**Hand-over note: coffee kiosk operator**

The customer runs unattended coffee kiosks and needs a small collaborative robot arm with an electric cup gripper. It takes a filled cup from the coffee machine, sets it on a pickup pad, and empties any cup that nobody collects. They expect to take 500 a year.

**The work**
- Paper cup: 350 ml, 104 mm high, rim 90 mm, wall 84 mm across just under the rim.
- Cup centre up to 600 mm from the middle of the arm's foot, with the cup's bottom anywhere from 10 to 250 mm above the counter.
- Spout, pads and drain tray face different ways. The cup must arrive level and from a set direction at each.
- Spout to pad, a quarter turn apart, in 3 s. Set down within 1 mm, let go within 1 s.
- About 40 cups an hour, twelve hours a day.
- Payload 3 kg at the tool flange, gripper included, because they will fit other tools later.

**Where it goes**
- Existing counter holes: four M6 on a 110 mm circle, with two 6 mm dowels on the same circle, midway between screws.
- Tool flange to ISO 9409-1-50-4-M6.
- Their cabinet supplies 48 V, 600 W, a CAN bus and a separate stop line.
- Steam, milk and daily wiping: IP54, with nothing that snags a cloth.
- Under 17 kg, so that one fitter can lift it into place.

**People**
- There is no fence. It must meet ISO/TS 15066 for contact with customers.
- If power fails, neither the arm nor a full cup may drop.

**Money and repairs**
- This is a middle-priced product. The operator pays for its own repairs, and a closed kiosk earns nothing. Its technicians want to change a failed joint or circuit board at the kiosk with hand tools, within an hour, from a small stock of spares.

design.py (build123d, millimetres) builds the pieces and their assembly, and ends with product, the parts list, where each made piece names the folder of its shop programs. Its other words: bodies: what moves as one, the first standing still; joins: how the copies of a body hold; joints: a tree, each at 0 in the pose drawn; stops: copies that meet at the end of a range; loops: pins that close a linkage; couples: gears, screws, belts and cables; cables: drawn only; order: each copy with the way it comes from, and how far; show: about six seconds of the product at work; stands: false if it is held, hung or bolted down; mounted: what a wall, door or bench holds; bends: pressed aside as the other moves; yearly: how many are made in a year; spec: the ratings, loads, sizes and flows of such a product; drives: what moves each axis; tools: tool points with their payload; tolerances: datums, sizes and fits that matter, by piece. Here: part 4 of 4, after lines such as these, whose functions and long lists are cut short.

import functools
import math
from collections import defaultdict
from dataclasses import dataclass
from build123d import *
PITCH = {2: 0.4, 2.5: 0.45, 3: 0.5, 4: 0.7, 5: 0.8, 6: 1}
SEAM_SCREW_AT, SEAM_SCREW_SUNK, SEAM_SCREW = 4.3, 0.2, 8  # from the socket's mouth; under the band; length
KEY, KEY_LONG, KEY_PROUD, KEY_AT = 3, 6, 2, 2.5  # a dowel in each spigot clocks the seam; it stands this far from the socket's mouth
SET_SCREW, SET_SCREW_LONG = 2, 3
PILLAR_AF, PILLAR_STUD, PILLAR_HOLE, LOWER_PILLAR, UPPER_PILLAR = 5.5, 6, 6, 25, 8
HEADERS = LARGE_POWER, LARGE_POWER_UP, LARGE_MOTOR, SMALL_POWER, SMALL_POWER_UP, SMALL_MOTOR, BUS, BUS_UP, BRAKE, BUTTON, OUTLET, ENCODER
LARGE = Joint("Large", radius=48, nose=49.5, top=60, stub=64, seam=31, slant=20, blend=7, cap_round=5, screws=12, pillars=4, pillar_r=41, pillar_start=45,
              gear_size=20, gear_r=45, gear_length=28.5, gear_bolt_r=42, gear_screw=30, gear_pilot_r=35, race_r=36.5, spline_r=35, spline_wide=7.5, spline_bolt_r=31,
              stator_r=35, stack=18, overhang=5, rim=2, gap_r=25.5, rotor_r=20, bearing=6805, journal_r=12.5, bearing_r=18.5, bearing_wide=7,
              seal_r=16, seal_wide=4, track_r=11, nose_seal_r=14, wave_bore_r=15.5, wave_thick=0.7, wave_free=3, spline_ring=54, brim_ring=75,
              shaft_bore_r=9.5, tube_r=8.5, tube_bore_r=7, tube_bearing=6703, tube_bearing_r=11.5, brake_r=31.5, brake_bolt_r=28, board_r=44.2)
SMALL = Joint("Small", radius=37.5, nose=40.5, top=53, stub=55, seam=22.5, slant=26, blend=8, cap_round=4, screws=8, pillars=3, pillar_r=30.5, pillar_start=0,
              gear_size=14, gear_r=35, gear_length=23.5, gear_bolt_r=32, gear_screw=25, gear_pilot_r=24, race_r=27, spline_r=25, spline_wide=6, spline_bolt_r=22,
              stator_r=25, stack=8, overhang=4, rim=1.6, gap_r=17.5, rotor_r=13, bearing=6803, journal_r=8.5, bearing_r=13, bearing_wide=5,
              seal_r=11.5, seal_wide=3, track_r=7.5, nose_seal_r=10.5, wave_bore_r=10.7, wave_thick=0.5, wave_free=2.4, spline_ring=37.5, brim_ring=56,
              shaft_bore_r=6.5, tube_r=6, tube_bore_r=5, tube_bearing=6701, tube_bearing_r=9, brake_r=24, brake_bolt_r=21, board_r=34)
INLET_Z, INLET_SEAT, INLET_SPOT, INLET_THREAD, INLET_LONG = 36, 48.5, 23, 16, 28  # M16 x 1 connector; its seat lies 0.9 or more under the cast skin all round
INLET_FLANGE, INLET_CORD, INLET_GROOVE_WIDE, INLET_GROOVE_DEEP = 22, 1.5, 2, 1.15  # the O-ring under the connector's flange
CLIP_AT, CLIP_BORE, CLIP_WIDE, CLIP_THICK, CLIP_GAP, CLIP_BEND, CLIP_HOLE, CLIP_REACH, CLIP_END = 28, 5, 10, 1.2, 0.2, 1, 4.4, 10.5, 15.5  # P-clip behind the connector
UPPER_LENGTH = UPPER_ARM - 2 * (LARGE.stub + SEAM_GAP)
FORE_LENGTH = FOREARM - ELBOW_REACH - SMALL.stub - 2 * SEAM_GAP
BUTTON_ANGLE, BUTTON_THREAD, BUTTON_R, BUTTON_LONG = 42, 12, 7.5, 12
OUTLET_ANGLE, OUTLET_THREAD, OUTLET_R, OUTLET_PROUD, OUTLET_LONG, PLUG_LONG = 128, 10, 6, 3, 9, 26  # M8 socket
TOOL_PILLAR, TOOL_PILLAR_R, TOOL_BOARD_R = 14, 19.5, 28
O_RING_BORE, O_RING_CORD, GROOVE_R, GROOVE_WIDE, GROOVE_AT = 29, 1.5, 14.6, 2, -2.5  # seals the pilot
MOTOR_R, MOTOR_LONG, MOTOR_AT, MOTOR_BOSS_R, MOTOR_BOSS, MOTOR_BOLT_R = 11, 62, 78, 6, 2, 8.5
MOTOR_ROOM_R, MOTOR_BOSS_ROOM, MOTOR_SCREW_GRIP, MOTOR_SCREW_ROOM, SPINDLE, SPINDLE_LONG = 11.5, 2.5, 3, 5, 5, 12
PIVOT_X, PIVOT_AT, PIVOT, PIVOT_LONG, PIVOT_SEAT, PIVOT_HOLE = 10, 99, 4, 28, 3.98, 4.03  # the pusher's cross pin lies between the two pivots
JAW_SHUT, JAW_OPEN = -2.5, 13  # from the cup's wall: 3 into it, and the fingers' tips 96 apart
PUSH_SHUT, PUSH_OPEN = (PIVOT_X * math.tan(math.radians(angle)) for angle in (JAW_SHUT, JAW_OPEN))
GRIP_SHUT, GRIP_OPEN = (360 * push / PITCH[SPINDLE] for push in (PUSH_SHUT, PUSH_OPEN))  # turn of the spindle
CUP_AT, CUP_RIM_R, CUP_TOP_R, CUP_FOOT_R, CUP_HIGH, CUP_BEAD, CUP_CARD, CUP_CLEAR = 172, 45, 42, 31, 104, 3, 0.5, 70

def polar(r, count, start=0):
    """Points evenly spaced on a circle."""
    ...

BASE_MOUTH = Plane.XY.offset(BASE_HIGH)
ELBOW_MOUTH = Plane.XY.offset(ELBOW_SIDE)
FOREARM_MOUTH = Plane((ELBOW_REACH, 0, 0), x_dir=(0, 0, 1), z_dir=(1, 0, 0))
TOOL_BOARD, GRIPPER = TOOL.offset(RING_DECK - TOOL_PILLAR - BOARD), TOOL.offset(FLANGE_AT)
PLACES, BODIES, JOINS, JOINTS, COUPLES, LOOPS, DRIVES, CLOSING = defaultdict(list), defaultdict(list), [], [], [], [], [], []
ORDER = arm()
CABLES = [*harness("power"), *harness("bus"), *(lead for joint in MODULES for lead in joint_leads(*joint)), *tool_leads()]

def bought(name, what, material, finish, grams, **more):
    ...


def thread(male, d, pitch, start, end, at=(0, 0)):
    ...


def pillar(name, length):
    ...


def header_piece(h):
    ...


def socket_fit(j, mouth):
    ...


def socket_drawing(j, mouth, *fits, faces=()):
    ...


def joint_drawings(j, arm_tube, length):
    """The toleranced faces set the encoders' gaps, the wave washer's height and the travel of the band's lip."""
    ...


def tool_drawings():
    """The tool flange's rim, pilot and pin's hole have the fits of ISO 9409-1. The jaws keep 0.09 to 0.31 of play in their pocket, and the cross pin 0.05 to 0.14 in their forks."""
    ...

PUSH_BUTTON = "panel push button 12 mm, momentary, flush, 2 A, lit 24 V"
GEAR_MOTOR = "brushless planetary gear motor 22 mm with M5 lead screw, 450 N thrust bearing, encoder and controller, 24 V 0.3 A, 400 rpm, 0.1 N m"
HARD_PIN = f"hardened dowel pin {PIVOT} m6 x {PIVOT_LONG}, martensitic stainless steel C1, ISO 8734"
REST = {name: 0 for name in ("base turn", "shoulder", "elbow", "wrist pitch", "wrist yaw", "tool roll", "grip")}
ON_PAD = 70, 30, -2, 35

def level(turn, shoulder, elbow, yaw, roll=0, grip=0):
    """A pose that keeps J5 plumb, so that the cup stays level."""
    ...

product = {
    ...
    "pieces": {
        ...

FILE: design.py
        **bought("Harness clip", f"nylon P-clip {CLIP_BORE} mm, {CLIP_WIDE} wide, M4, black", "PA6", "black plastic", 0.6, flexible=True),
        "Connector O-ring": {"bought": f"ORING {INLET_THREAD}x{INLET_CORD}"}, "Clip screw, thread lock": {"bought": "ISO7380 M4x10", "finish": "stainless steel"},
        **bought("Free-drive button body", PUSH_BUTTON, "stainless steel 304", "stainless steel", 5, threads=[thread(True, BUTTON_THREAD, 0.75, 0, -BUTTON_LONG)]),
        **bought("Free-drive button light ring", PUSH_BUTTON, "PC", "#58b8f0 plastic", 0.2),
        **bought("Light guide", "press-fit light pipe 2.5 x 8", "PC", "#202830 plastic", 0.1),
        **bought("Tool socket", "low panel socket M8, 4 pins, with M10 x 0.75 shank and flying leads, 30 V, 3 A", "brass, nickel plated", "nickel", 6,
                 threads=[thread(True, OUTLET_THREAD, 0.75, 0, -OUTLET_LONG), thread(False, 8, 1, OUTLET_PROUD, -4)]),
        **bought("Tool plug", "moulded cable plug M8 A, 4 pins, straight, 30 V, 3 A", "TPU", "black plastic", 5, threads=[thread(True, 8, 1, 0, -6)]),
        **bought("Lead bush", "strain relief bush for a 6 mm hole, cable 3.5", "rubber EPDM", "black rubber", 0.4),
        **bought("Gripper motor", GEAR_MOTOR, "steel", "steel", 115, threads=[thread(False, 2.5, PITCH[2.5], 0, -4, at) for at in polar(MOTOR_BOLT_R, 2)]),
        **bought("Gripper motor shaft", GEAR_MOTOR, "stainless steel 420", "stainless steel", 4, threads=[thread(True, SPINDLE, PITCH[SPINDLE], MOTOR_BOSS, SPINDLE_LONG)]),
        **bought("Board cable tie", "cable tie 2.5 x 100", "PA6", "white plastic", 0.1), **bought("Pillar cable tie", "cable tie 2.5 x 100", "PA6", "white plastic", 0.1),
        **bought("Paper cup", "paper cup 350 ml, rim 90", "card", "#d8b084 card", 10, prop=True),
        **{name: piece for h in HEADERS for name, piece in header_piece(h).items()},
        **pillar("Lower pillar", LOWER_PILLAR), **pillar("Upper pillar", UPPER_PILLAR), **pillar("Tool pillar", TOOL_PILLAR),
        "Seam screw, thread lock": {"bought": f"ISO10642 M3x{SEAM_SCREW}"}, "Flange screw, thread lock": {"bought": "ISO4762 M3x16"}, "Plate screw, thread lock": {"bought": "ISO4762 M3x10"},
        "Brake screw, thread lock": {"bought": "ISO4762 M3x25"}, "Cap screw": {"bought": "ISO4762 M3x6", "finish": "blackened steel"}, "Board screw, thread lock": {"bought": "ISO7380 M3x6"},
        "Tool screw": {"bought": "ISO4762 M6x16"}, "Flange pin": {"bought": "ISO2338 6x12"}, "O-ring": {"bought": f"ORING {O_RING_BORE}x{O_RING_CORD}"}, "Cover screw": {"bought": "ISO7380 M3x6", "finish": "stainless steel"},
        "Motor screw, thread lock": {"bought": "ISO4762 M2.5x6", "finish": "stainless steel"}, "Encoder set screw, thread lock": {"bought": f"ISO4026 M{SET_SCREW}x{SET_SCREW_LONG}"},
        "Base cover screw, thread lock": {"bought": "ISO7380 M3x10", "finish": "stainless steel"}, "Seam key": {"bought": f"ISO2338 {KEY}x{KEY_LONG}"},
        **bought("Cross pin", HARD_PIN, "stainless steel 420", "stainless steel", 2.7), **bought("Jaw pivot", HARD_PIN, "stainless steel 420", "stainless steel", 2.7),
        "Finger pin": {"bought": "ISO2338 2x8", "finish": "stainless steel"}, "Finger screw, thread lock": {"bought": "ISO7380 M4x8", "finish": "stainless steel"}},
    "bodies": dict(BODIES), "joins": JOINS, "joints": JOINTS, "couples": COUPLES, "loops": LOOPS, "drives": DRIVES,
    "stops": [{"joint": "pusher", "at": at, "between": ["Cross pin-1", "Gripper body-1"]} for at in (PUSH_SHUT, PUSH_OPEN)],
    "bends": [["Jaw boot-1", "Jaw-1"], ["Jaw boot-1", "Jaw-2"]],
    "tools": [{"on": "Tool ring-1", "at": list(GRIPPER.origin), "payload_kg": 3}],
    "tolerances": {**joint_drawings(LARGE, "Upper arm", UPPER_LENGTH), **joint_drawings(SMALL, "Forearm", FORE_LENGTH),
                   "Base": socket_drawing(LARGE, BASE_MOUTH), "Elbow piece": socket_drawing(LARGE, ELBOW_MOUTH, socket_fit(SMALL, FOREARM_MOUTH)), **tool_drawings()},
    "stands": False, "mounted": ["Base-1"],
    # Rails: 48 V, 12.5 A from the cabinet's 600 W supply, which limits its current; the controller slows a move that would take more, and the cabinet's chopper takes the braking energy.
    #   It comes in at the base connector, by two 16 A contacts a pole (6.3 A each), and passes from board to board: XT30 (15 A) to the elbow, Nano-Fit (8 A) beyond it, with a 6.3 A fuse where it enters each small board.
    #   The stop line, 48 V, 0.8 A behind the cabinet's 2 A fuse, is one of the bus wires, beside the CAN pair. It alone feeds the brakes and, through 12 V, 20 mA on each drive board, the gate drivers.
    #   The cabinet's two-channel stop button opens both rails. With the stop line open, all brakes shut and all bridges are off, whatever the controllers do and however long the 48 V lasts.
    #   3.3 V, 1 A for logic is made from 48 V on each board, and 24 V, 1 A for the gripper (0.6 A at its peak) on the tool board.
    # Each joint: the motor (at peak torque 10 A rms large, 5.8 A small) hangs on the board's three half bridges by three phase wires, the brake (0.15 A) on its low-side switch by two wires,
    #   and each encoder reader on the SPI port by its lead. The output's reader keeps its count of turns while the power is off and the brake holds.
    # Tool: the free-drive button and its light hang on the tool board by a pair each, and the gripper's motor, with its own controller, on 24 V and RS-485 by the outlet lead and the gripper's lead.
    "cables": CABLES,
    "order": ORDER,
    "show": [{"move": level(0, -14, 16, 0), "seconds": 0.7},  # draws the full cup from under the spout
             {"move": level(70, 14, -4, 35), "seconds": 1.1},  # swings it over the pickup pad
             {"move": level(*ON_PAD), "seconds": 0.6},  # sets it on the pad, which is 10 high
             {"move": level(*ON_PAD, grip=GRIP_OPEN), "seconds": 0.7},  # lets go
             {"move": {**level(61.2, 19, 16.1, 43.8, grip=GRIP_OPEN), "cup": CUP_CLEAR}, "seconds": 0.6},  # backs straight away from it
             {"move": {**level(*ON_PAD, grip=GRIP_OPEN), "cup": 0}, "seconds": 0.6},  # comes back for a cup that nobody took
             {"move": level(*ON_PAD), "seconds": 0.7},
             {"move": level(110, 6, 2, 20, roll=120), "seconds": 1.3},  # pours it out over the drain tray
             {"move": REST, "seconds": 1.3}],
    # IP54: a gasket under each cap and under the foot's cover, a lipped band on each seam, an O-ring under the base connector and one on the gripper's pilot, and the boot on its jaws.
    "spec": {"grams": 13700, "volts": 48, "watts": 600, "ip": 54, "mates": [["Tool ring-1", "PCD 50"], ["Base-1", "PCD 110"]],
             "work": [{"drive": "grip", "by": "motor", "out": "front jaw", "travel": JAW_OPEN - JAW_SHUT, "newtons": 13 * (CUP_AT - PIVOT_AT), "rated": 100}]},
}
